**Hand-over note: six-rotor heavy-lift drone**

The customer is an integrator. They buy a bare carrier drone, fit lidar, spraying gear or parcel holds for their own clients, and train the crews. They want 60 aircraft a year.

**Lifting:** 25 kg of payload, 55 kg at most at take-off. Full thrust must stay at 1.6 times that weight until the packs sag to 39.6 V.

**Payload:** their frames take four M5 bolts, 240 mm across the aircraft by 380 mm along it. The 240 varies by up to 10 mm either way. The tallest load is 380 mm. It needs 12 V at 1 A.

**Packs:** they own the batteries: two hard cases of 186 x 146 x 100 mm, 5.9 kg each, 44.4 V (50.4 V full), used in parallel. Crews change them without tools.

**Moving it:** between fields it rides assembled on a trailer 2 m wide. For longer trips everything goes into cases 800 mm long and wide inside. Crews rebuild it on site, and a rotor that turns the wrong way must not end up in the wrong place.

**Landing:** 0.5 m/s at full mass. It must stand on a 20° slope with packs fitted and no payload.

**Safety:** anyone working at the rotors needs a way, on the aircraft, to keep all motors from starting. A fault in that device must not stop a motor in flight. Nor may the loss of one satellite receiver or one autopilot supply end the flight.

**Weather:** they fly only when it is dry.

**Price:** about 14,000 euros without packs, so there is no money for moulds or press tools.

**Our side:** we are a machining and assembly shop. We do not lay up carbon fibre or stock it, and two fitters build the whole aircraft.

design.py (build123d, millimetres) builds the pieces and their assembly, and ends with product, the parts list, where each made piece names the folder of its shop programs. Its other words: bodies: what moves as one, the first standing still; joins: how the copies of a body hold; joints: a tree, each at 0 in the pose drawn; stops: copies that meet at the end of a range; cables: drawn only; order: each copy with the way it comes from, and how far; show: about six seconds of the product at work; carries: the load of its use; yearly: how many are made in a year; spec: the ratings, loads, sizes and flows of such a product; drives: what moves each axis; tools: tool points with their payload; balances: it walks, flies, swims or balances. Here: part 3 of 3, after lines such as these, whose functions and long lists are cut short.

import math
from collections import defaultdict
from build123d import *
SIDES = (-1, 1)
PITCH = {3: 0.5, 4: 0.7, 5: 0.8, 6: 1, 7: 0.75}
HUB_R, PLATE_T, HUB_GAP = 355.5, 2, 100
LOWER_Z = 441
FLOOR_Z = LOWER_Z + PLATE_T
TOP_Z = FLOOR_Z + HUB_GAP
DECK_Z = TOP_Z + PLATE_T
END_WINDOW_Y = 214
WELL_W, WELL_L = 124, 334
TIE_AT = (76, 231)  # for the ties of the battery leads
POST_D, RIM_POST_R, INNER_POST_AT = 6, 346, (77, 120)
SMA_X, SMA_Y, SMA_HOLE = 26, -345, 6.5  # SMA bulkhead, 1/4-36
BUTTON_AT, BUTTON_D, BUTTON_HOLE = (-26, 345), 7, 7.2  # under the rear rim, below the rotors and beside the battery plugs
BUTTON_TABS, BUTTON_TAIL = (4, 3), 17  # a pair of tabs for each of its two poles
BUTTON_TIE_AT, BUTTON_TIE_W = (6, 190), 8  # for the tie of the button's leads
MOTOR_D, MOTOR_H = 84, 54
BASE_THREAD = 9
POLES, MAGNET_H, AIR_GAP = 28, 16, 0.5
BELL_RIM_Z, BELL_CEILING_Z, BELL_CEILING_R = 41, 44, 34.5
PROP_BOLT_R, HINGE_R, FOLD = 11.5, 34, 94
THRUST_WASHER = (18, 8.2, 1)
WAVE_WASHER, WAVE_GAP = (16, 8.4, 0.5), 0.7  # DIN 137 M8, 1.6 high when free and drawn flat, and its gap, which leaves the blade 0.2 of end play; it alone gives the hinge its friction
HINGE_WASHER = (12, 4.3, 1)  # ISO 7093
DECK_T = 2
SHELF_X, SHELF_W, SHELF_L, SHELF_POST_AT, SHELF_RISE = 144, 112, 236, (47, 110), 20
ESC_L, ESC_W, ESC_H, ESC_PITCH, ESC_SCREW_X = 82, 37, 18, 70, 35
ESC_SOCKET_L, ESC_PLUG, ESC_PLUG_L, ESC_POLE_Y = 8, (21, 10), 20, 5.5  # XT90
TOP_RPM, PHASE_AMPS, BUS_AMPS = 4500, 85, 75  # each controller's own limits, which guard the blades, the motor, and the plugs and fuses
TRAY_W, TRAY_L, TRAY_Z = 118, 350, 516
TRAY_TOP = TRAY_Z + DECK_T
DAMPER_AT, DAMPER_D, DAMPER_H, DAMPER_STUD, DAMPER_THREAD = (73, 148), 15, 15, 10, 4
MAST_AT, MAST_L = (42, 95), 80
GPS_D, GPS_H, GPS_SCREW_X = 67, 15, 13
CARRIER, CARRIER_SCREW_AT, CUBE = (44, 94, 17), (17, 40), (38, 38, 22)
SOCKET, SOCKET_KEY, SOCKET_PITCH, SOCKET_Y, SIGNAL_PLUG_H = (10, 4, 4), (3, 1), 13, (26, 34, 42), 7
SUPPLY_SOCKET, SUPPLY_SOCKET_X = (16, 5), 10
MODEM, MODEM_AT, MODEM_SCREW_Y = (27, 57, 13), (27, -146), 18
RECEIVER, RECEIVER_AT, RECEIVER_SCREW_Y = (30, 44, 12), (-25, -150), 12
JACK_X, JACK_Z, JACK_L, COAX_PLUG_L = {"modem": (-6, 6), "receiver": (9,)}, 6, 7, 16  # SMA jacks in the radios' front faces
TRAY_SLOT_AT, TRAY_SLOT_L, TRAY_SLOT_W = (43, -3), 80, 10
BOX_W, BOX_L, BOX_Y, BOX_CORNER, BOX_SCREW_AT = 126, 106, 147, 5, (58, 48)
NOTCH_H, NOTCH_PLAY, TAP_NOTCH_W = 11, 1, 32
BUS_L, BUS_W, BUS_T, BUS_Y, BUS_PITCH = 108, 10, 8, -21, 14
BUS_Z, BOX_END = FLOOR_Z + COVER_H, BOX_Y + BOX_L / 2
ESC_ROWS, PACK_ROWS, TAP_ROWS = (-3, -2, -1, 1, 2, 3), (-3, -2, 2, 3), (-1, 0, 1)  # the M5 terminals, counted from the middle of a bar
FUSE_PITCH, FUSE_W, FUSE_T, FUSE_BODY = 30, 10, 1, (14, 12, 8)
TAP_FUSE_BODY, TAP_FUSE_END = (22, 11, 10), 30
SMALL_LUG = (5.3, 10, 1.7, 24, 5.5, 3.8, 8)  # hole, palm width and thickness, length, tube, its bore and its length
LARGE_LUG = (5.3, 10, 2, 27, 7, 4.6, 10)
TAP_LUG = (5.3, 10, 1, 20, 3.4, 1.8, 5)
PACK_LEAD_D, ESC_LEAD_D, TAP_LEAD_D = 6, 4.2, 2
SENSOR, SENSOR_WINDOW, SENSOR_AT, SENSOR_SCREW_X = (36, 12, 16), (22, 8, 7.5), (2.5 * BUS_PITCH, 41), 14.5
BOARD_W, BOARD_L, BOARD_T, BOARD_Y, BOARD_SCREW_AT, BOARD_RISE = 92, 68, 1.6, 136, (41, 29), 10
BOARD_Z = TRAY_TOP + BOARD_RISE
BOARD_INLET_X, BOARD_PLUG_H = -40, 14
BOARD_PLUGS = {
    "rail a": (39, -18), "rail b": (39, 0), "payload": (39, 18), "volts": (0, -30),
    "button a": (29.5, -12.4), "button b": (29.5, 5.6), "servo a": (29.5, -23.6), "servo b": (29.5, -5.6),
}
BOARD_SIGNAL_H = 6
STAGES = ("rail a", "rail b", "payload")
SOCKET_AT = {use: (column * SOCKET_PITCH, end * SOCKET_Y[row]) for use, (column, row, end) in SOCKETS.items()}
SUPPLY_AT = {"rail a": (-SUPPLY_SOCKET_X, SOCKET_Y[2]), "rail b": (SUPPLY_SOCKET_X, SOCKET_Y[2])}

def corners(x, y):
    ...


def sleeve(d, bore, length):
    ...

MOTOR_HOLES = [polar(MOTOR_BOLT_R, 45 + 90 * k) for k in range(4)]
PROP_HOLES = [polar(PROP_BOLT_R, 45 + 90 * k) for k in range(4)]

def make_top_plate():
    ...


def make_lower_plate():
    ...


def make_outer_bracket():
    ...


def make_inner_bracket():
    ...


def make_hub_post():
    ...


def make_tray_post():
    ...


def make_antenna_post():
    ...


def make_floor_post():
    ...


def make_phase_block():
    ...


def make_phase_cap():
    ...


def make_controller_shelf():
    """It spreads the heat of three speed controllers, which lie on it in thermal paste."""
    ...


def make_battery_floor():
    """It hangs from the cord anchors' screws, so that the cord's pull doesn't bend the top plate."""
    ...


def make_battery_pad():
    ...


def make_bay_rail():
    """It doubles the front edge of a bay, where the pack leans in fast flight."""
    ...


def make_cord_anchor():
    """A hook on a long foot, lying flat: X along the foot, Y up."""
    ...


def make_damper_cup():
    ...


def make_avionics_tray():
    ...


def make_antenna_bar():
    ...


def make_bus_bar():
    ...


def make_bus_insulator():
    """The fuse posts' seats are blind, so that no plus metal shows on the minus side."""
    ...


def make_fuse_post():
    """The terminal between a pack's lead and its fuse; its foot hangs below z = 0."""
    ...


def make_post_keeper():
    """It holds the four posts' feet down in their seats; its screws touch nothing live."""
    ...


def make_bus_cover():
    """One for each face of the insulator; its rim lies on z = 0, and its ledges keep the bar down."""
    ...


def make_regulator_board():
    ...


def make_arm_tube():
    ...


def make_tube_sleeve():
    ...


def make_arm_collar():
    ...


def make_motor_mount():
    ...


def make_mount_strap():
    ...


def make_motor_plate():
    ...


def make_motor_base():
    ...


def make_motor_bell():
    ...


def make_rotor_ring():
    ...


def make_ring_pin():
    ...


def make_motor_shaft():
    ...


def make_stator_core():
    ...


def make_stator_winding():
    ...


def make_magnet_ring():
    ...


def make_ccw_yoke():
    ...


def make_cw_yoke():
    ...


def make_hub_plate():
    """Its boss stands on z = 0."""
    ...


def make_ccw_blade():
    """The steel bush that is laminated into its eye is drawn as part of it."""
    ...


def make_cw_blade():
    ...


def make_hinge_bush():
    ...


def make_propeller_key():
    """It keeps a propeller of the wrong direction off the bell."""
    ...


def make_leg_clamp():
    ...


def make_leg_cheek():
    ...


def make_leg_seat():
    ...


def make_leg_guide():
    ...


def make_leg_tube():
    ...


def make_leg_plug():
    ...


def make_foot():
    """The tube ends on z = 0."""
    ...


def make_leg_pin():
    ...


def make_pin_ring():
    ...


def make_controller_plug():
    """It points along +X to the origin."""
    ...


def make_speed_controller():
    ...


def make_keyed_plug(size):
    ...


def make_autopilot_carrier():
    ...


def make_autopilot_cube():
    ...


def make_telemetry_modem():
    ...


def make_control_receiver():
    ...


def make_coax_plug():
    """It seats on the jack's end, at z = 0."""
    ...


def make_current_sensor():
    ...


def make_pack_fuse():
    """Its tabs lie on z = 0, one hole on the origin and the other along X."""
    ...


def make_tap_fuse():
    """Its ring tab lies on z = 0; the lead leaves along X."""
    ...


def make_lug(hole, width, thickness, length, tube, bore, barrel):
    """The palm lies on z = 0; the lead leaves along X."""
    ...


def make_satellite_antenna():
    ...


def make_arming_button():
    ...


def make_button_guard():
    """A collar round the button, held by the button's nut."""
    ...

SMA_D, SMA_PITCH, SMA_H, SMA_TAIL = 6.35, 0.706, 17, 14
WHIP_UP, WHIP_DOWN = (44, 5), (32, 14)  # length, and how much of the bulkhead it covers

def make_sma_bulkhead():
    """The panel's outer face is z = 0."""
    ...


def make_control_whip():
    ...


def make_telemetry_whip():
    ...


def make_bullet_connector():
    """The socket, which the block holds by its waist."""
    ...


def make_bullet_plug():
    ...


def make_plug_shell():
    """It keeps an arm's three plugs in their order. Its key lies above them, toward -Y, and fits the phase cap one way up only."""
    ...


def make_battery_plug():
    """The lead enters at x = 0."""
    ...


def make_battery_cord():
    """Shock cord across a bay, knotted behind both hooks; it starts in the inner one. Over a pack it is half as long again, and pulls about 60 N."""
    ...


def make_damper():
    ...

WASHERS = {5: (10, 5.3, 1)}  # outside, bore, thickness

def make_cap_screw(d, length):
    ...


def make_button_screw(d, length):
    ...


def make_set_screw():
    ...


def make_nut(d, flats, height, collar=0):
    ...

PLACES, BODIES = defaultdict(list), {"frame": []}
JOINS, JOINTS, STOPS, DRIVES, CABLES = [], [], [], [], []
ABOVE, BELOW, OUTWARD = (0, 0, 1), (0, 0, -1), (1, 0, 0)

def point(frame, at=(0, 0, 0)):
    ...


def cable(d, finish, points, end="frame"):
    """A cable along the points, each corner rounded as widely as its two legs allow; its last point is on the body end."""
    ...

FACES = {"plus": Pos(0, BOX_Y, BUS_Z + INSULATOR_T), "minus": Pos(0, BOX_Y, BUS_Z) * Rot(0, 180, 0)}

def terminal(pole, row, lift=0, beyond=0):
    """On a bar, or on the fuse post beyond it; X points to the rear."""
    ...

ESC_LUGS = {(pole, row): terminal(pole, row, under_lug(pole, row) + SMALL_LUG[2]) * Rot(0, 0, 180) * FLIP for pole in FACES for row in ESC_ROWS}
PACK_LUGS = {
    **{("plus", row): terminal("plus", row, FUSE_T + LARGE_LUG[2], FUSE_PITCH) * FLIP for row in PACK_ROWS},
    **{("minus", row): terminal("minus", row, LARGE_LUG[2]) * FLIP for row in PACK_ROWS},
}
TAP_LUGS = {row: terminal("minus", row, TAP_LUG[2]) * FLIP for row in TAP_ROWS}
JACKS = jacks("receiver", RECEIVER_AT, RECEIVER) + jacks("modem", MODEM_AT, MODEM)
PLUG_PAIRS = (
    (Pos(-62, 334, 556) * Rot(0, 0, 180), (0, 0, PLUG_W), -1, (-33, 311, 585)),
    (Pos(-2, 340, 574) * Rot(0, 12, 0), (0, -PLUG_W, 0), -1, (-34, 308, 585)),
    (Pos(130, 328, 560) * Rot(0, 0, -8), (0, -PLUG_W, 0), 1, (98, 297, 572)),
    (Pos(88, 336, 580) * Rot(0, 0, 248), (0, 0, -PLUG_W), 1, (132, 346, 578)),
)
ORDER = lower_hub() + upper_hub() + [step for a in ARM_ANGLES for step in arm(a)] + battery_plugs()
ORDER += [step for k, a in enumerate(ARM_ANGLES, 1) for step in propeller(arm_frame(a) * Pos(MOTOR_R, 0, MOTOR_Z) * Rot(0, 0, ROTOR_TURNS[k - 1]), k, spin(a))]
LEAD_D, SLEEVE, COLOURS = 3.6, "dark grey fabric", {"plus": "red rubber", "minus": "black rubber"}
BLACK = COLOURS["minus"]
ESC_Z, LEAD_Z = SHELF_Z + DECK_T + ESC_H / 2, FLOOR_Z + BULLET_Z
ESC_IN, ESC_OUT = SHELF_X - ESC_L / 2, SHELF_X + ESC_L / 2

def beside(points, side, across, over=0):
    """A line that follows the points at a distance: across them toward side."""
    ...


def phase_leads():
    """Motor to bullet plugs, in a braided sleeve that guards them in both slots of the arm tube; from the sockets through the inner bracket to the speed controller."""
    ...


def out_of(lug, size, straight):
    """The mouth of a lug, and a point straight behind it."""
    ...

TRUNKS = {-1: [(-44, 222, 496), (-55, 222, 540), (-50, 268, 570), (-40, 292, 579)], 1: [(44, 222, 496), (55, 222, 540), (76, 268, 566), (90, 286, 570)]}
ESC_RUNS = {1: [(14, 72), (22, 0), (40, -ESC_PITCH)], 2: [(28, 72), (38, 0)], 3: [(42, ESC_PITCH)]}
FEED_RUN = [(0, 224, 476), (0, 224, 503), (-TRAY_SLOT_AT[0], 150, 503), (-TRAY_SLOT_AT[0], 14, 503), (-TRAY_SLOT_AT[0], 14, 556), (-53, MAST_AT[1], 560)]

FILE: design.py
def power_leads():
    """Battery plugs to fuses and bus, and the bus to each speed controller and to the regulator board. Plus and minus lie side by side all the way."""
    for (pole, row), lug in ESC_LUGS.items():
        s, hand = (1 if row > 0 else -1), (1 if pole == "plus" else -1)
        y, mouth = (abs(row) - 2) * ESC_PITCH, ESC_IN - ESC_PLUG_L
        run = [(row * BUS_PITCH, BOX_Y, ESC_Z - 6), *[(s * x, at, ESC_Z - 6) for x, at in ESC_RUNS[abs(row)]], (s * mouth, y, ESC_Z)]
        ends = [(s * (mouth - k), y + hand * ESC_POLE_Y, ESC_Z) for k in (14, 0)]
        cable(ESC_LEAD_D, COLOURS[pole], out_of(lug, SMALL_LUG, 17) + beside(run, ABOVE, 0, -s * hand * ESC_LEAD_D / 2)[1:-1] + ends)
    for row, (frame, black, s, corner) in zip(PACK_ROWS, PLUG_PAIRS):
        across = PACK_LEAD_D / 2 * (1 if row in PACK_ROWS[1::2] else -1)
        for pole, over, at in (("plus", -1, (0, 0, 0)), ("minus", 1, black)):
            mouth = out_of(PACK_LUGS[pole, row], LARGE_LUG, 0)[0]
            in_sleeve = beside(TRUNKS[s], OUTWARD, across, over * PACK_LEAD_D / 2)
            cable(PACK_LEAD_D, COLOURS[pole], [mouth, *[(mouth[0], y, mouth[2]) for y in (BOX_END, in_sleeve[0][1])], *in_sleeve[1:-1], corner, point(frame * Pos(*at), (-20, 0, 0)), point(frame, at)])
    for s, trunk in TRUNKS.items():
        cable(16, SLEEVE, [trunk[0], (Vector(trunk[0]) + Vector(trunk[1])) / 2, *trunk[1:]])
        (x, y), inner = TIE_AT, abs(trunk[1][0]) - 11  # a tie takes the pull off the lugs
        cable(2, "black plastic", [(s * px, y, pz) for px, pz in ((x, DECK_Z), (x, DECK_Z + 10), (inner, DECK_Z + 10), (inner, TOP_Z - 20), (x, TOP_Z - 20), (x, TOP_Z))])
    cable(8, SLEEVE, [(0, 224, 480), *FEED_RUN[1:]])
    for row, stage in zip(TAP_ROWS, STAGES):
        fused, back = point(terminal("plus", row), (TAP_FUSE_END, 0, FUSE_T)), out_of(TAP_LUGS[row], TAP_LUG, 0)[0]
        for pole, start, hand in (("plus", fused, -1), ("minus", back, 1)):
            x, y = BOARD_INLET_X, BOARD_Y + BOARD_PLUGS[stage][1] + 1.5 * hand
            in_sleeve = beside(FEED_RUN, OUTWARD, row * TAP_LEAD_D, hand * TAP_LEAD_D / 2)
            cable(TAP_LEAD_D, COLOURS[pole], [start, (start[0], BOX_END + 5, start[2]), (*in_sleeve[0][:2], start[2]), *in_sleeve[1:], (x, y, 562 + 2 * row), (x, y, BOARD_Z + BOARD_PLUG_H)])


def into_plug(use, rise=18):
    """The last two points of a lead that comes down into its plug on the autopilot."""
    (x, y), z = {**SOCKET_AT, **SUPPLY_AT}[use], TRAY_TOP + CARRIER[2] - SOCKET[2] + SIGNAL_PLUG_H
    return [(x, y, z + rise), (x, y, z)]


def through_tray(side, y, use, rise):
    """Up through a cable way of the tray and down into a plug, with slack for the dampers."""
    x, end = side * TRAY_SLOT_AT[0], into_plug(use, rise)
    return [(x, y, TRAY_Z - 20), (x, y, end[0][2]), *end]


def signal_leads():
    for s, antenna in zip(SIDES, ("front antenna", "rear antenna")):
        for k in (-1, 0, 1):  # throttle signal, and the 5 V for its optocoupler, to each speed controller
            y = k * ESC_PITCH + 15.5
            cable(2.4, BLACK, [(s * ESC_IN, y, ESC_Z + 5), (s * (ESC_IN - 30), y, ESC_Z + 5), *through_tray(s, 8 * k - 26, ("throttle", s, k), 19 if k > 0 else 13)])
        y, z = s * MAST_AT[1], TRAY_TOP + MAST_L
        ties, below = ((33, 58), [(-36, y + 3, z - 77), (-32, y + 27, z - 77), (-32, y + 28, z - 41)]) if s < 0 else ((33,), [(-36, y - 3, z - 48)])
        cable(3.5, BLACK, [(0, y, z + DECK_T), (0, y, z - 13), (-36, y - s * 3, z - 21), *below, *into_plug(antenna, 19)])
        tie = [(-MAST_AT[0] + 3 + 6.5 * i, y + 4.5 * j) for i, j in ((0, 1), (1, 1), (1, -1), (-1, -1), (-1, 1), (0, 1))]
        for drop in ties:
            cable(1.2, "black plastic", [(*at, z - drop) for at in tie])
        sensor = [point(FACES["plus"], (s * x, at, NOTCH_H - 3)) for x, at in ((SENSOR_AT[0] - SENSOR[0] / 2, SENSOR_AT[1]), (7, SENSOR_AT[1]), (7, BOX_L / 2 + 12))]
        cable(2.4, BLACK, [*sensor, (*sensor[-1][:2], TRAY_Z - 21), (s * 30, 120, TRAY_Z - 21), *through_tray(s, 30, ("current", s), 13)])
    for use, d, rise in (("rail a", 4, 20), ("rail b", 4, 16), ("volts", 3, 25)):
        x, y = BOARD_PLUGS[use]
        cable(d, BLACK, [(x, BOARD_Y + y, BOARD_Z + 7), (x, BOARD_Y + y, BOARD_Z + 12 + rise), *[(28, MAST_AT[1], BOARD_Z + 12 + rise)] * (x > 0), *into_plug(use, rise)])
    for use, (x, y), size, corner in (("modem", MODEM_AT, MODEM, (18, -70, TRAY_TOP + 36)), ("receiver", RECEIVER_AT, RECEIVER, (-4, -78, TRAY_TOP + 42))):
        cable(4, BLACK, [(x, y + size[1] / 2, TRAY_TOP + 7), (x, y + size[1] / 2 + 16, TRAY_TOP + 7), corner, *into_plug(use, 20)])
    for use, rise in (("servo a", 30), ("servo b", 35)):
        (x, y), end = BOARD_PLUGS[use], into_plug(use, rise)
        cable(2.4, BLACK, [(x, BOARD_Y + y, BOARD_Z + BOARD_SIGNAL_H), (x, BOARD_Y + y, end[0][2]), *end])
    tail, (receiver, upper, lower) = DECK_Z - SMA_TAIL, (point(jack, (0, 0, COAX_PLUG_L - 5)) for jack in JACKS)  # coaxial leads
    for s, (x, y, z) in zip(SIDES, (receiver, upper)):
        cable(3, BLACK, [(s * SMA_X, SMA_Y, tail), (s * SMA_X, SMA_Y, 500), (s * 8, -338, 447), (s * 11, -285, 452), (x, y - 20, z), (x, y, z)])
    x, y, z = lower
    cable(3, BLACK, [(SMA_X, SMA_Y, LOWER_Z + SMA_TAIL), (SMA_X, SMA_Y, 470), (30, -300, 512), (x, y - 25, z), lower])


def button_leads():
    """A jacketed pair from each pole of the arming button to its own socket on the regulator board, tied to the rear post and under the top plate."""
    d, (tie_x, tie_y), tie_z = 2.4, BUTTON_TIE_AT, FLOOR_Z + 48
    post_x, under, arch = -(POST_D + d) / 2, TOP_Z - d / 2, BOARD_Z + 26
    for s, use in zip(SIDES, ("button a", "button b")):
        x, y, lane = BUTTON_AT[0] + s * BUTTON_TABS[0] / 2, RIM_POST_R - s * d / 2, tie_x + s * d / 2
        to_x, to_y = BOARD_PLUGS[use][0], BOARD_Y + BOARD_PLUGS[use][1]
        up_the_post = [(x, BUTTON_AT[1], FLOOR_Z + BUTTON_TAIL), (x, BUTTON_AT[1], FLOOR_Z + 28 - s * d), (post_x, y, tie_z - 9 - s * d), (post_x, y, tie_z + 16 - s * d)]
        under_the_plate = [(lane, END_WINDOW_Y + 16, under), (lane, WELL_L / 2 - 8, under)]
        cable(d, BLACK, [*up_the_post, *under_the_plate, (lane + 3, to_y, arch), (to_x, to_y, arch), (to_x, to_y, BOARD_Z + BOARD_SIGNAL_H)])
    near, far, side = post_x - d / 2 - 0.6, POST_D / 2 + 0.6, POST_D / 2 + 0.6
    cable(1.2, "black plastic", [(x, RIM_POST_R + j * side, tie_z) for x, j in ((0, 1), (far, 1), (far, -1), (near, -1), (near, 1), (0, 1))])
    loop = [(0, DECK_Z + 0.6), (1, DECK_Z + 0.6), (1, under - d / 2 - 0.6), (-1, under - d / 2 - 0.6), (-1, DECK_Z + 0.6), (0, DECK_Z + 0.6)]
    cable(1.2, "black plastic", [(tie_x + i * BUTTON_TIE_W / 2, tie_y, z) for i, z in loop])


phase_leads()
power_leads()
signal_leads()
button_leads()

if __name__ == "__main__":

    def copies(piece, shape):
        return [place * shape for place in PLACES[piece]]

    assembly = Compound(children=[
        *copies("Lower plate", make_lower_plate()),  # Lower plate
        *copies("Top plate", make_top_plate()),  # Top plate
        *copies("Outer bracket", make_outer_bracket()),  # Outer bracket
        *copies("Inner bracket", make_inner_bracket()),  # Inner bracket
        *copies("Hub post", make_hub_post()),  # Hub post
        *copies("Phase block", make_phase_block()),  # Phase block
        *copies("Phase cap", make_phase_cap()),  # Phase cap
        *copies("Bullet connector", make_bullet_connector()),  # Bullet connector
        *copies("Bullet plug", make_bullet_plug()),  # Bullet plug
        *copies("Plug shell", make_plug_shell()),  # Plug shell
        *copies("Shelf standoff", make_nut(3, 5.5, SHELF_RISE)),  # Shelf standoff
        *copies("Controller shelf", make_controller_shelf()),  # Controller shelf
        *copies("Speed controller", make_speed_controller()),  # Speed controller
        *copies("Controller plug", make_controller_plug()),  # Controller plug
        *copies("Battery floor", make_battery_floor()),  # Battery floor
        *copies("Floor post", make_floor_post()),  # Floor post
        *copies("Battery pad", make_battery_pad()),  # Battery pad
        *copies("Bay rail", make_bay_rail()),  # Bay rail
        *copies("Cord anchor", make_cord_anchor()),  # Cord anchor
        *copies("Battery cord", make_battery_cord()),  # Battery cord
        *copies("Damper", make_damper()),  # Damper
        *copies("Damper cup", make_damper_cup()),  # Damper cup
        *copies("Avionics tray", make_avionics_tray()),  # Avionics tray
        *copies("Tray post", make_tray_post()),  # Tray post
        *copies("Antenna post", make_antenna_post()),  # Antenna post
        *copies("Antenna bar", make_antenna_bar()),  # Antenna bar
        *copies("Satellite antenna", make_satellite_antenna()),  # Satellite antenna
        *copies("Autopilot carrier", make_autopilot_carrier()),  # Autopilot carrier
        *copies("Autopilot cube", make_autopilot_cube()),  # Autopilot cube
        *copies("Signal plug", make_keyed_plug(SOCKET)),  # Signal plug
        *copies("Supply plug", make_keyed_plug(SUPPLY_SOCKET)),  # Supply plug
        *copies("Coax plug", make_coax_plug()),  # Coax plug
        *copies("Telemetry modem", make_telemetry_modem()),  # Telemetry modem
        *copies("Control receiver", make_control_receiver()),  # Control receiver
        *copies("Arming button", make_arming_button()),  # Arming button
        *copies("Button guard", make_button_guard()),  # Button guard
        *copies("Button nut", make_nut(BUTTON_D, 10, 1.8)),  # Button nut
        *copies("Current sensor", make_current_sensor()),  # Current sensor
        *copies("Bus bar", make_bus_bar()),  # Bus bar
        *copies("Bus insulator", make_bus_insulator()),  # Bus insulator
        *copies("Bus cover", make_bus_cover()),  # Bus cover
        *copies("Fuse post", make_fuse_post()),  # Fuse post
        *copies("Post keeper", make_post_keeper()),  # Post keeper
        *copies("Pack fuse", make_pack_fuse()),  # Pack fuse
        *copies("Tap fuse", make_tap_fuse()),  # Tap fuse
        *copies("Tap lug", make_lug(*TAP_LUG)),  # Tap lug
        *copies("Small lug", make_lug(*SMALL_LUG)),  # Small lug
        *copies("Large lug", make_lug(*LARGE_LUG)),  # Large lug
        *copies("Board standoff", make_nut(3, 5.5, BOARD_RISE)),  # Board standoff
        *copies("Regulator board", make_regulator_board()),  # Regulator board
        *copies("SMA bulkhead", make_sma_bulkhead()),  # SMA bulkhead
        *copies("SMA nut", make_nut(SMA_D, 8, 2)),  # SMA nut
        *copies("Control whip", make_control_whip()),  # Control whip
        *copies("Telemetry whip", make_telemetry_whip()),  # Telemetry whip
        *copies("Red battery plug", make_battery_plug()),  # Red battery plug
        *copies("Black battery plug", make_battery_plug()),  # Black battery plug
        *copies("Arm tube", make_arm_tube()),  # Arm tube
        *copies("Tube sleeve", make_tube_sleeve()),  # Tube sleeve
        *copies("Arm collar", make_arm_collar()),  # Arm collar
        *copies("Motor mount", make_motor_mount()),  # Motor mount
        *copies("Mount strap", make_mount_strap()),  # Mount strap
        *copies("Motor plate", make_motor_plate()),  # Motor plate
        *copies("Motor base", make_motor_base()),  # Motor base
        *copies("Stator core", make_stator_core()),  # Stator core
        *copies("Stator winding", make_stator_winding()),  # Stator winding
        *copies("Motor shaft", make_motor_shaft()),  # Motor shaft
        *copies("Motor bell", make_motor_bell()),  # Motor bell
        *copies("Rotor ring", make_rotor_ring()),  # Rotor ring
        *copies("Ring pin", make_ring_pin()),  # Ring pin
        *copies("Magnet ring", make_magnet_ring()),  # Magnet ring
        *copies("Propeller key", make_propeller_key()),  # Propeller key
        *copies("CCW yoke", make_ccw_yoke()),  # CCW yoke
        *copies("CW yoke", make_cw_yoke()),  # CW yoke
        *copies("Hub plate", make_hub_plate()),  # Hub plate
        *copies("CCW blade", make_ccw_blade()),  # CCW blade
        *copies("CW blade", make_cw_blade()),  # CW blade
        *copies("Blade washer", sleeve(*THRUST_WASHER)),  # Blade washer
        *copies("Hinge spring", sleeve(*WAVE_WASHER)),  # Hinge spring
        *copies("Hinge bush", make_hinge_bush()),  # Hinge bush
        *copies("Hinge washer", sleeve(*HINGE_WASHER)),  # Hinge washer
        *copies("Hinge screw", make_button_screw(4, 25)),  # Hinge screw
        *copies("Hinge nut", make_nut(4, 7, 3.2, 1.8)),  # Hinge nut
        *copies("Leg clamp", make_leg_clamp()),  # Leg clamp
        *copies("Leg cheek", make_leg_cheek()),  # Leg cheek
        *copies("Leg seat", make_leg_seat()),  # Leg seat
        *copies("Leg guide", make_leg_guide()),  # Leg guide
        *copies("Leg tube", make_leg_tube()),  # Leg tube
        *copies("Leg plug", make_leg_plug()),  # Leg plug
        *copies("Foot", make_foot()),  # Foot
        *copies("Leg pin", make_leg_pin()),  # Leg pin
        *copies("Pin ring", make_pin_ring()),  # Pin ring
        *copies("Screw M3x6", make_cap_screw(3, 6)),  # Screw M3x6
        *copies("Screw M3x8", make_cap_screw(3, 8)),  # Screw M3x8
        *copies("Bright screw M3x6", make_cap_screw(3, 6)),  # Bright screw M3x6
        *copies("Bright screw M3x8", make_cap_screw(3, 8)),  # Bright screw M3x8
        *copies("Screw M3x10", make_cap_screw(3, 10)),  # Screw M3x10
        *copies("Screw M3x12", make_cap_screw(3, 12)),  # Screw M3x12
        *copies("Screw M3x16", make_cap_screw(3, 16)),  # Screw M3x16
        *copies("Screw M3x20", make_cap_screw(3, 20)),  # Screw M3x20
        *copies("Screw M3x30", make_cap_screw(3, 30)),  # Screw M3x30
        *copies("Screw M4x10", make_cap_screw(4, 10)),  # Screw M4x10
        *copies("Screw M4x55", make_cap_screw(4, 55)),  # Screw M4x55
        *copies("Screw M5x8", make_cap_screw(5, 8)),  # Screw M5x8
        *copies("Screw M5x10", make_cap_screw(5, 10)),  # Screw M5x10
        *copies("Screw M5x16", make_cap_screw(5, 16)),  # Screw M5x16
        *copies("Button screw M4x6", make_button_screw(4, 6)),  # Button screw M4x6
        *copies("Set screw", make_set_screw()),  # Set screw
        *copies("Washer M5", sleeve(*WASHERS[5])),  # Washer M5
        *copies("Lock nut M3", make_nut(3, 5.5, 2.4, 1.6)),  # Lock nut M3
        *copies("Lock nut M4", make_nut(4, 7, 3.2, 1.8)),  # Lock nut M4
    ])


def made(material, finish, *pieces):
    return {piece: {"folder": piece.lower().replace(" ", "_"), "material": material, "finish": finish} for piece in pieces}


def bought(what, material, finish, grams, threads=(), **more):
    return {"bought": what, "material": material, "finish": finish, "grams": grams, **({"threads": list(threads)} if threads else {}), **more}


def thread(d, start, end, at=(0, 0), male=False):
    return {"male": male, "d": d, "pitch": PITCH.get(d, SMA_PITCH), "from": [*at, start], "to": [*at, end]}


def inserts(holes):
    return [thread(3, 0, 6, at) for at in holes]


def radio_threads(radio, size, screw_y):
    face = -size[1] / 2
    return inserts((0, s * screw_y) for s in SIDES) + [{**thread(SMA_D, 0, 0, male=True), "from": [x, face - JACK_L, JACK_Z], "to": [x, face, JACK_Z]} for x in JACK_X[radio]]


CARBON = "phenolic laminate"
LOADED_CARBON = "aluminium 7075-T6"
GLASS_EPOXY = "phenolic laminate"  # G10
AL_6061, AL_7075 = "aluminium 6061-T6", "aluminium 7075-T6"
BLUE, BLACK_ANODISED = "#0f6f96 anodised aluminium", "#18191b anodised aluminium"
MOTOR = "brushless outrunner motor 7215, 135 rpm/V, 44.4 V 85 A, 28 poles, preloaded and dynamically balanced"  # 640 g with its leads
BLADE = "carbon-epoxy folding propeller blade 30.5 x 9.7, {}, steel-bushed 8 mm eye, 4,800 rpm, sold in matched and balanced pairs"
CONTROLLER = (
    "brushless speed controller 60 V 95 A, field-oriented, with closed-loop speed governor and current limiters, "
    f"set to {TOP_RPM:,} rpm at full throttle ({POLES} poles) and to at most {PHASE_AMPS} A in the phases and {BUS_AMPS} A from the bus, "
    "opto-isolated throttle input fed with 5 V from the servo rail, finned case"
)
AUTOPILOT = "autopilot cube on its carrier, 5 V 3 W, two supply inputs, servo rail fed from outside by two inputs"
PLUGS = "battery plug pair, red and black, 48 x 16 x 16, 150 A contacts"
PIN = "detent pin with pull ring, stainless, 6 diameter, 40 grip"
BLADES = [joint["name"] for joint in JOINTS if joint["name"].startswith("blade")]
ROTORS = [drive["joint"] for drive in DRIVES]

product = {
    "name": "Heavy-lift hexacopter",
    "yearly": 60,
    "pieces": {
        **made(LOADED_CARBON, "#3c3e43 anodised aluminium", "Top plate"),
        **made(LOADED_CARBON, "#232426 anodised aluminium", "Lower plate", "Motor plate", "Leg cheek", "Battery floor", "Arm tube", "Leg tube"),
        **made(CARBON, "#3c3e43 plastic", "Bay rail"),
        **made(CARBON, "#232426 plastic", "Avionics tray", "Antenna bar"),
        **made(GLASS_EPOXY, "#b9cbb4 plastic", "Phase block", "Phase cap", "Bus insulator", "Post keeper"),
        **made(AL_6061, BLUE, "Outer bracket", "Inner bracket", "Arm collar", "Motor mount", "Mount strap", "Leg clamp", "Leg seat", "Leg guide"),
        **made(AL_6061, BLACK_ANODISED, "Cord anchor", "Floor post", "Damper cup", "Button guard"),
        **made(AL_6061, "aluminium", "Hub post", "Tray post", "Antenna post", "Tube sleeve", "Leg plug"),
        **made(AL_7075, BLACK_ANODISED, "CCW yoke", "CW yoke", "Hub plate"),
        **made("stainless steel 420", "stainless steel", "Hinge bush"),
        **made("aluminium 5052-H32", BLACK_ANODISED, "Controller shelf"),
        **made("PA12", "black plastic", "Bus cover", "Plug shell"),
        **made("rubber EPDM", "#4a4c50 rubber", "Battery pad"),
        **made("copper", "copper", "Bus bar"),
        **made("brass C360", "tin", "Fuse post"),
        **made("FR4", "black", "Regulator board"),
        "Motor base": bought(MOTOR, "aluminium", "aluminium", 105, [thread(4, 0, BASE_THREAD, at) for at in MOTOR_HOLES]),
        "Stator core": bought(MOTOR, "silicon steel", "dark grey paint", 170),
        "Stator winding": bought(MOTOR, "copper", "#8a3c22 copper", 140),
        "Motor bell": bought(MOTOR, "aluminium", "aluminium", 55, [thread(4, MOTOR_H, BELL_CEILING_Z, at) for at in PROP_HOLES]),
        "Rotor ring": bought(MOTOR, "steel", "black paint", 80),
        "Ring pin": bought(MOTOR, "stainless steel", "stainless steel", 0.1),
        "Magnet ring": bought(MOTOR, "neodymium", "nickel", 55),
        "Motor shaft": bought(MOTOR, "stainless steel", "stainless steel", 35),
        "CCW blade": bought(BLADE.format("anticlockwise"), "carbon fibre", "#2b2c30 plastic", 90),
        "CW blade": bought(BLADE.format("clockwise"), "carbon fibre", "#2b2c30 plastic", 90),
        "Propeller key": bought("dowel pin ISO8734 2 x 12, stainless steel", "stainless steel", "stainless steel", 0.3),
        "Hinge spring": {"bought": "DIN137 M8"},
        "Blade washer": bought("polymer thrust washer 8.2 x 18 x 1, 80 MPa", "PA6-GF30", "black plastic", 0.3),
        "Hinge washer": bought("large or penny washer ISO7093 M4, 12 x 1, black zinc steel", "mild steel", "blackened steel", 0.77),
        "Hinge screw": {"bought": "ISO7380 M4x25", "finish": "zinc steel"},
        "Hinge nut": {"bought": "ISO10511 M4", "finish": "zinc steel"},
        "Foot": bought("tube end plug or cap, ribbed rubber plug for tube dia. 25 x 1-2.5", "rubber EPDM", "black rubber", 4.2),
        "Leg pin": bought(PIN, "stainless steel 304", "stainless steel", 12.6),
        "Pin ring": bought(PIN, "stainless steel 304", "stainless steel", 1),
        "Speed controller": bought(CONTROLLER, "aluminium", "black paint", 110, inserts((s * ESC_SCREW_X, 0) for s in SIDES)),
        "Controller plug": bought("keyed connector plug XT90, two poles, 500 V 90 A", "PA6", "black plastic", 8),
        "Bullet connector": bought("bullet connector socket 5.5 mm, 100 A, sleeved", "brass", "black plastic", 3),
        "Bullet plug": bought("bullet connector plug 5.5 mm, 100 A, sleeved", "brass", "black plastic", 2),
        "Autopilot carrier": bought(AUTOPILOT, "ABS", "black plastic", 40, inserts(corners(*CARRIER_SCREW_AT))),
        "Autopilot cube": bought(AUTOPILOT, "aluminium", "#1d3a66 paint", 35),
        "Signal plug": bought("keyed latching signal connector plug, six poles at 1.25 mm, 50 V 1 A", "PBT", "#d9d4c4 plastic", 0.2),
        "Supply plug": bought("keyed latching connector plug, six poles at 2 mm, 250 V 3 A each", "PBT", "#d9d4c4 plastic", 0.5),
        "Coax plug": bought("SMA crimp connector plug 1/4-36", "brass", "gold", 3, [thread(SMA_D, -5, 0)]),
        "Telemetry modem": bought("telemetry modem 900 MHz, 5 V 4 W", "aluminium", BLUE, 25, radio_threads("modem", MODEM, MODEM_SCREW_Y)),
        "Control receiver": bought("control receiver 2.4 GHz, 5 V 0.5 W", "ABS", "black plastic", 15, radio_threads("receiver", RECEIVER, RECEIVER_SCREW_Y)),
        "Satellite antenna": bought("GNSS receiver with antenna and compass, 5 V 1 W", "ABS", "#34363a plastic", 49, inserts((s * GPS_SCREW_X, 0) for s in SIDES)),
        "Current sensor": bought("Hall current sensor 300 A, window 22 x 8, 5 V", "PBT", "black plastic", 25, inserts((s * SENSOR_SCREW_X, 0) for s in SIDES)),
        "Pack fuse": bought("bolt-down fuse 58 V 125 A, M5 holes 30 apart", "copper", "tin", 5),
        "Tap fuse": bought("mini blade fuse 58 V 5 A in a holder with an M5 ring tab", "copper", "black plastic", 5),
        "Small lug": bought("bare ring terminal 6 mm2, M5", "copper, tinned", "tin", 2.2),
        "Large lug": bought("bare ring terminal 10 mm2, M5", "copper, tinned", "tin", 3.5),
        "Tap lug": bought("bare ring terminal 0.75 mm2, M5", "copper, tinned", "tin", 1),
        "Arming button": bought("panel push button M7, latching, two normally open poles, gold contacts, 30 V 1 A", "PA6", "red plastic", 3, [thread(BUTTON_D, 6, 0, male=True)]),
        "Button nut": bought("panel nut M7 x 0.75", "brass", "nickel", 0.6, [thread(BUTTON_D, 0, 1.8)]),
        "SMA bulkhead": bought("SMA bulkhead jack 1/4-36", "brass", "gold", 5, [thread(SMA_D, SMA_H, -PLATE_T, male=True)]),
        "SMA nut": bought("SMA nut 1/4-36", "brass", "gold", 0.4, [thread(SMA_D, 0, 2)]),
        "Control whip": bought("whip antenna 2.4 GHz, SMA", "TPE", "black plastic", 5, [thread(SMA_D, 0, WHIP_UP[1] + 1)]),
        "Telemetry whip": bought("stub antenna 900 MHz, SMA", "TPE", "black plastic", 5, [thread(SMA_D, 0, WHIP_DOWN[1] + 1)]),
        "Red battery plug": bought(PLUGS, "PC", "#b3161c plastic", 18),

        "Black battery plug": bought(PLUGS, "PC", "black plastic", 18),
        "Battery cord": bought("shock cord 6 mm, knotted", "rubber", "black rubber", 7),
        "Damper": bought("silicone gel mount 15 x 15 M4, stud 10 mm and tapped hole, 4 N/mm", "silicone", "black rubber", 7, [thread(4, 0, -DAMPER_STUD, male=True), thread(4, DAMPER_H, DAMPER_H - DAMPER_THREAD)]),  # the tray rings under 20 Hz, the rotors turn at 37 to 75
        "Shelf standoff": bought("hexagon standoff M3 x 20, female-female, aluminium", "aluminium", "aluminium", 1.1, [thread(3, 0, SHELF_RISE)]),
        "Board standoff": bought("hexagon standoff M3 x 10, female-female, aluminium", "aluminium", "aluminium", 0.6, [thread(3, 0, BOARD_RISE)]),
        **{f"Screw {size}": {"bought": f"ISO4762 {size}", "finish": "blackened steel"} for size in ("M3x6", "M3x8", "M3x10", "M3x12", "M3x20", "M3x30", "M4x10", "M4x55")},
        **{f"Bright screw {size}": {"bought": f"ISO4762 {size}", "finish": "stainless steel"} for size in ("M3x6", "M3x8")},
        **{f"Screw {size}": {"bought": f"ISO4762 {size}", "finish": "stainless steel"} for size in ("M3x16", "M5x8", "M5x10", "M5x16")},
        "Button screw M4x6": {"bought": "ISO7380 M4x6", "finish": "stainless steel"},
        "Washer M5": {"bought": "ISO7089 M5", "finish": "stainless steel"},
        "Set screw": {"bought": "ISO4026 M3x5", "finish": "blackened steel"},
        **{f"Lock nut {size}": {"bought": f"ISO10511 {size}", "finish": "blackened steel"} for size in ("M3", "M4")},
    },
    "bodies": BODIES,
    "joins": JOINS,
    "joints": JOINTS,
    "stops": STOPS,
    "drives": DRIVES,
    "tools": [{"on": "Lower plate-1", "at": [0, 0, LOWER_Z], "payload_kg": 25}],
    "balances": True,  # it flies
    # 44.4 V (50.4 full) from two packs: 180 A in hover at 55 kg, 270 A at the rated torque, 450 A for seconds at 6 N m and 4,500 rpm (17 kW at the shafts, 85 %).
    # Four plug pairs of 150 A, two for each pack; each has its own 10 mm2 silicone leads and its own 125 A fuse to the bus, and carries 113 A at the peak.
    # Each pack's two plus leads run through its 300 A current sensor.
    # Bus to six speed controllers (60 V 95 A) by a red and a black 6 mm2 lead and a 90 A plug each, 75 A at the peak.
    # Each controller to its motor by three 4 mm2 silicone leads, 85 A at the peak, parted at the 100 A bullet connectors.
    # The throttle commands a speed. Each controller holds its rotor to TOP_RPM, PHASE_AMPS and BUS_AMPS, whatever the packs' charge and whatever the autopilot asks.
    # These limits are stored and read back before a controller is fitted; the top speed is proved on full packs before the propellers go on.
    # Bus to the regulator board by three feeds of 0.75 mm2, each fused at 5 A on the bar, each with its own plug and converter:
    # rails A and B, 5 V 2.5 A each, to the autopilot's two supply inputs (2 A, from either alone); 12 V 1.5 A, fused, at the payload outlet.
    # The autopilot feeds and reads both satellite antennas, the modem, the receiver and both current sensors (5 V, one lead each).
    # Each controller's throttle lead carries its signal and, from the carrier's servo rail, the 5 V for its optocoupler (90 mA in all).
    # The regulator board feeds that rail twice, from A and from B, each through its own transistor, fuse, diode, plug and lead; either alone keeps all six running.
    # Latched in, each pole of the arming button shuts one transistor: then no controller can drive, whatever the autopilot does. Two red lights on the board show the feeds live.
    # In flight the button is out and carries nothing, so a broken lead, tab or plug stops no motor; the motors are stopped by radio. No brakes and no encoders.
    "cables": CABLES,
    "order": ORDER,
    "show": [
        {"move": {blade: FOLD for blade in BLADES}, "seconds": 1.5},
        {"move": {rotor: 360 for rotor in ROTORS}, "seconds": 1.5},
        {"move": {rotor: 2520 for rotor in ROTORS}, "seconds": 3, "steady": True},
    ],
    "carries": [{"on": ["Lower plate-1"], "newtons": 245}, {"on": [f"Battery pad-{k}" for k in (1, 2, 3, 4)], "newtons": 115}],  # payload; the two packs
    "spec": {
        "grams": 13300,
        "volts": 44.4,
        "loads": [
            {"on": "CCW yoke-1", "newtons": 170, "way": [0, 0, 1]}, {"joint": "rotor 1", "newton_metres": 6},  # at 4,500 rpm; hover at 55 kg takes 90 N at 3,300
            {"on": "Foot-1", "newtons": 365, "way": [0, 0, 1]},  # a touchdown at 0.5 m/s and 55 kg, 2.7 g
            {"on": "Battery floor-1", "newtons": 290, "way": [0, 0, -1]},  # a pack at 3 g, and both ends of its cord
            {"on": "Cord anchor-1", "newtons": 100, "way": [0, 0, 1]},  # while the cord is hooked in
        ],
    },
}
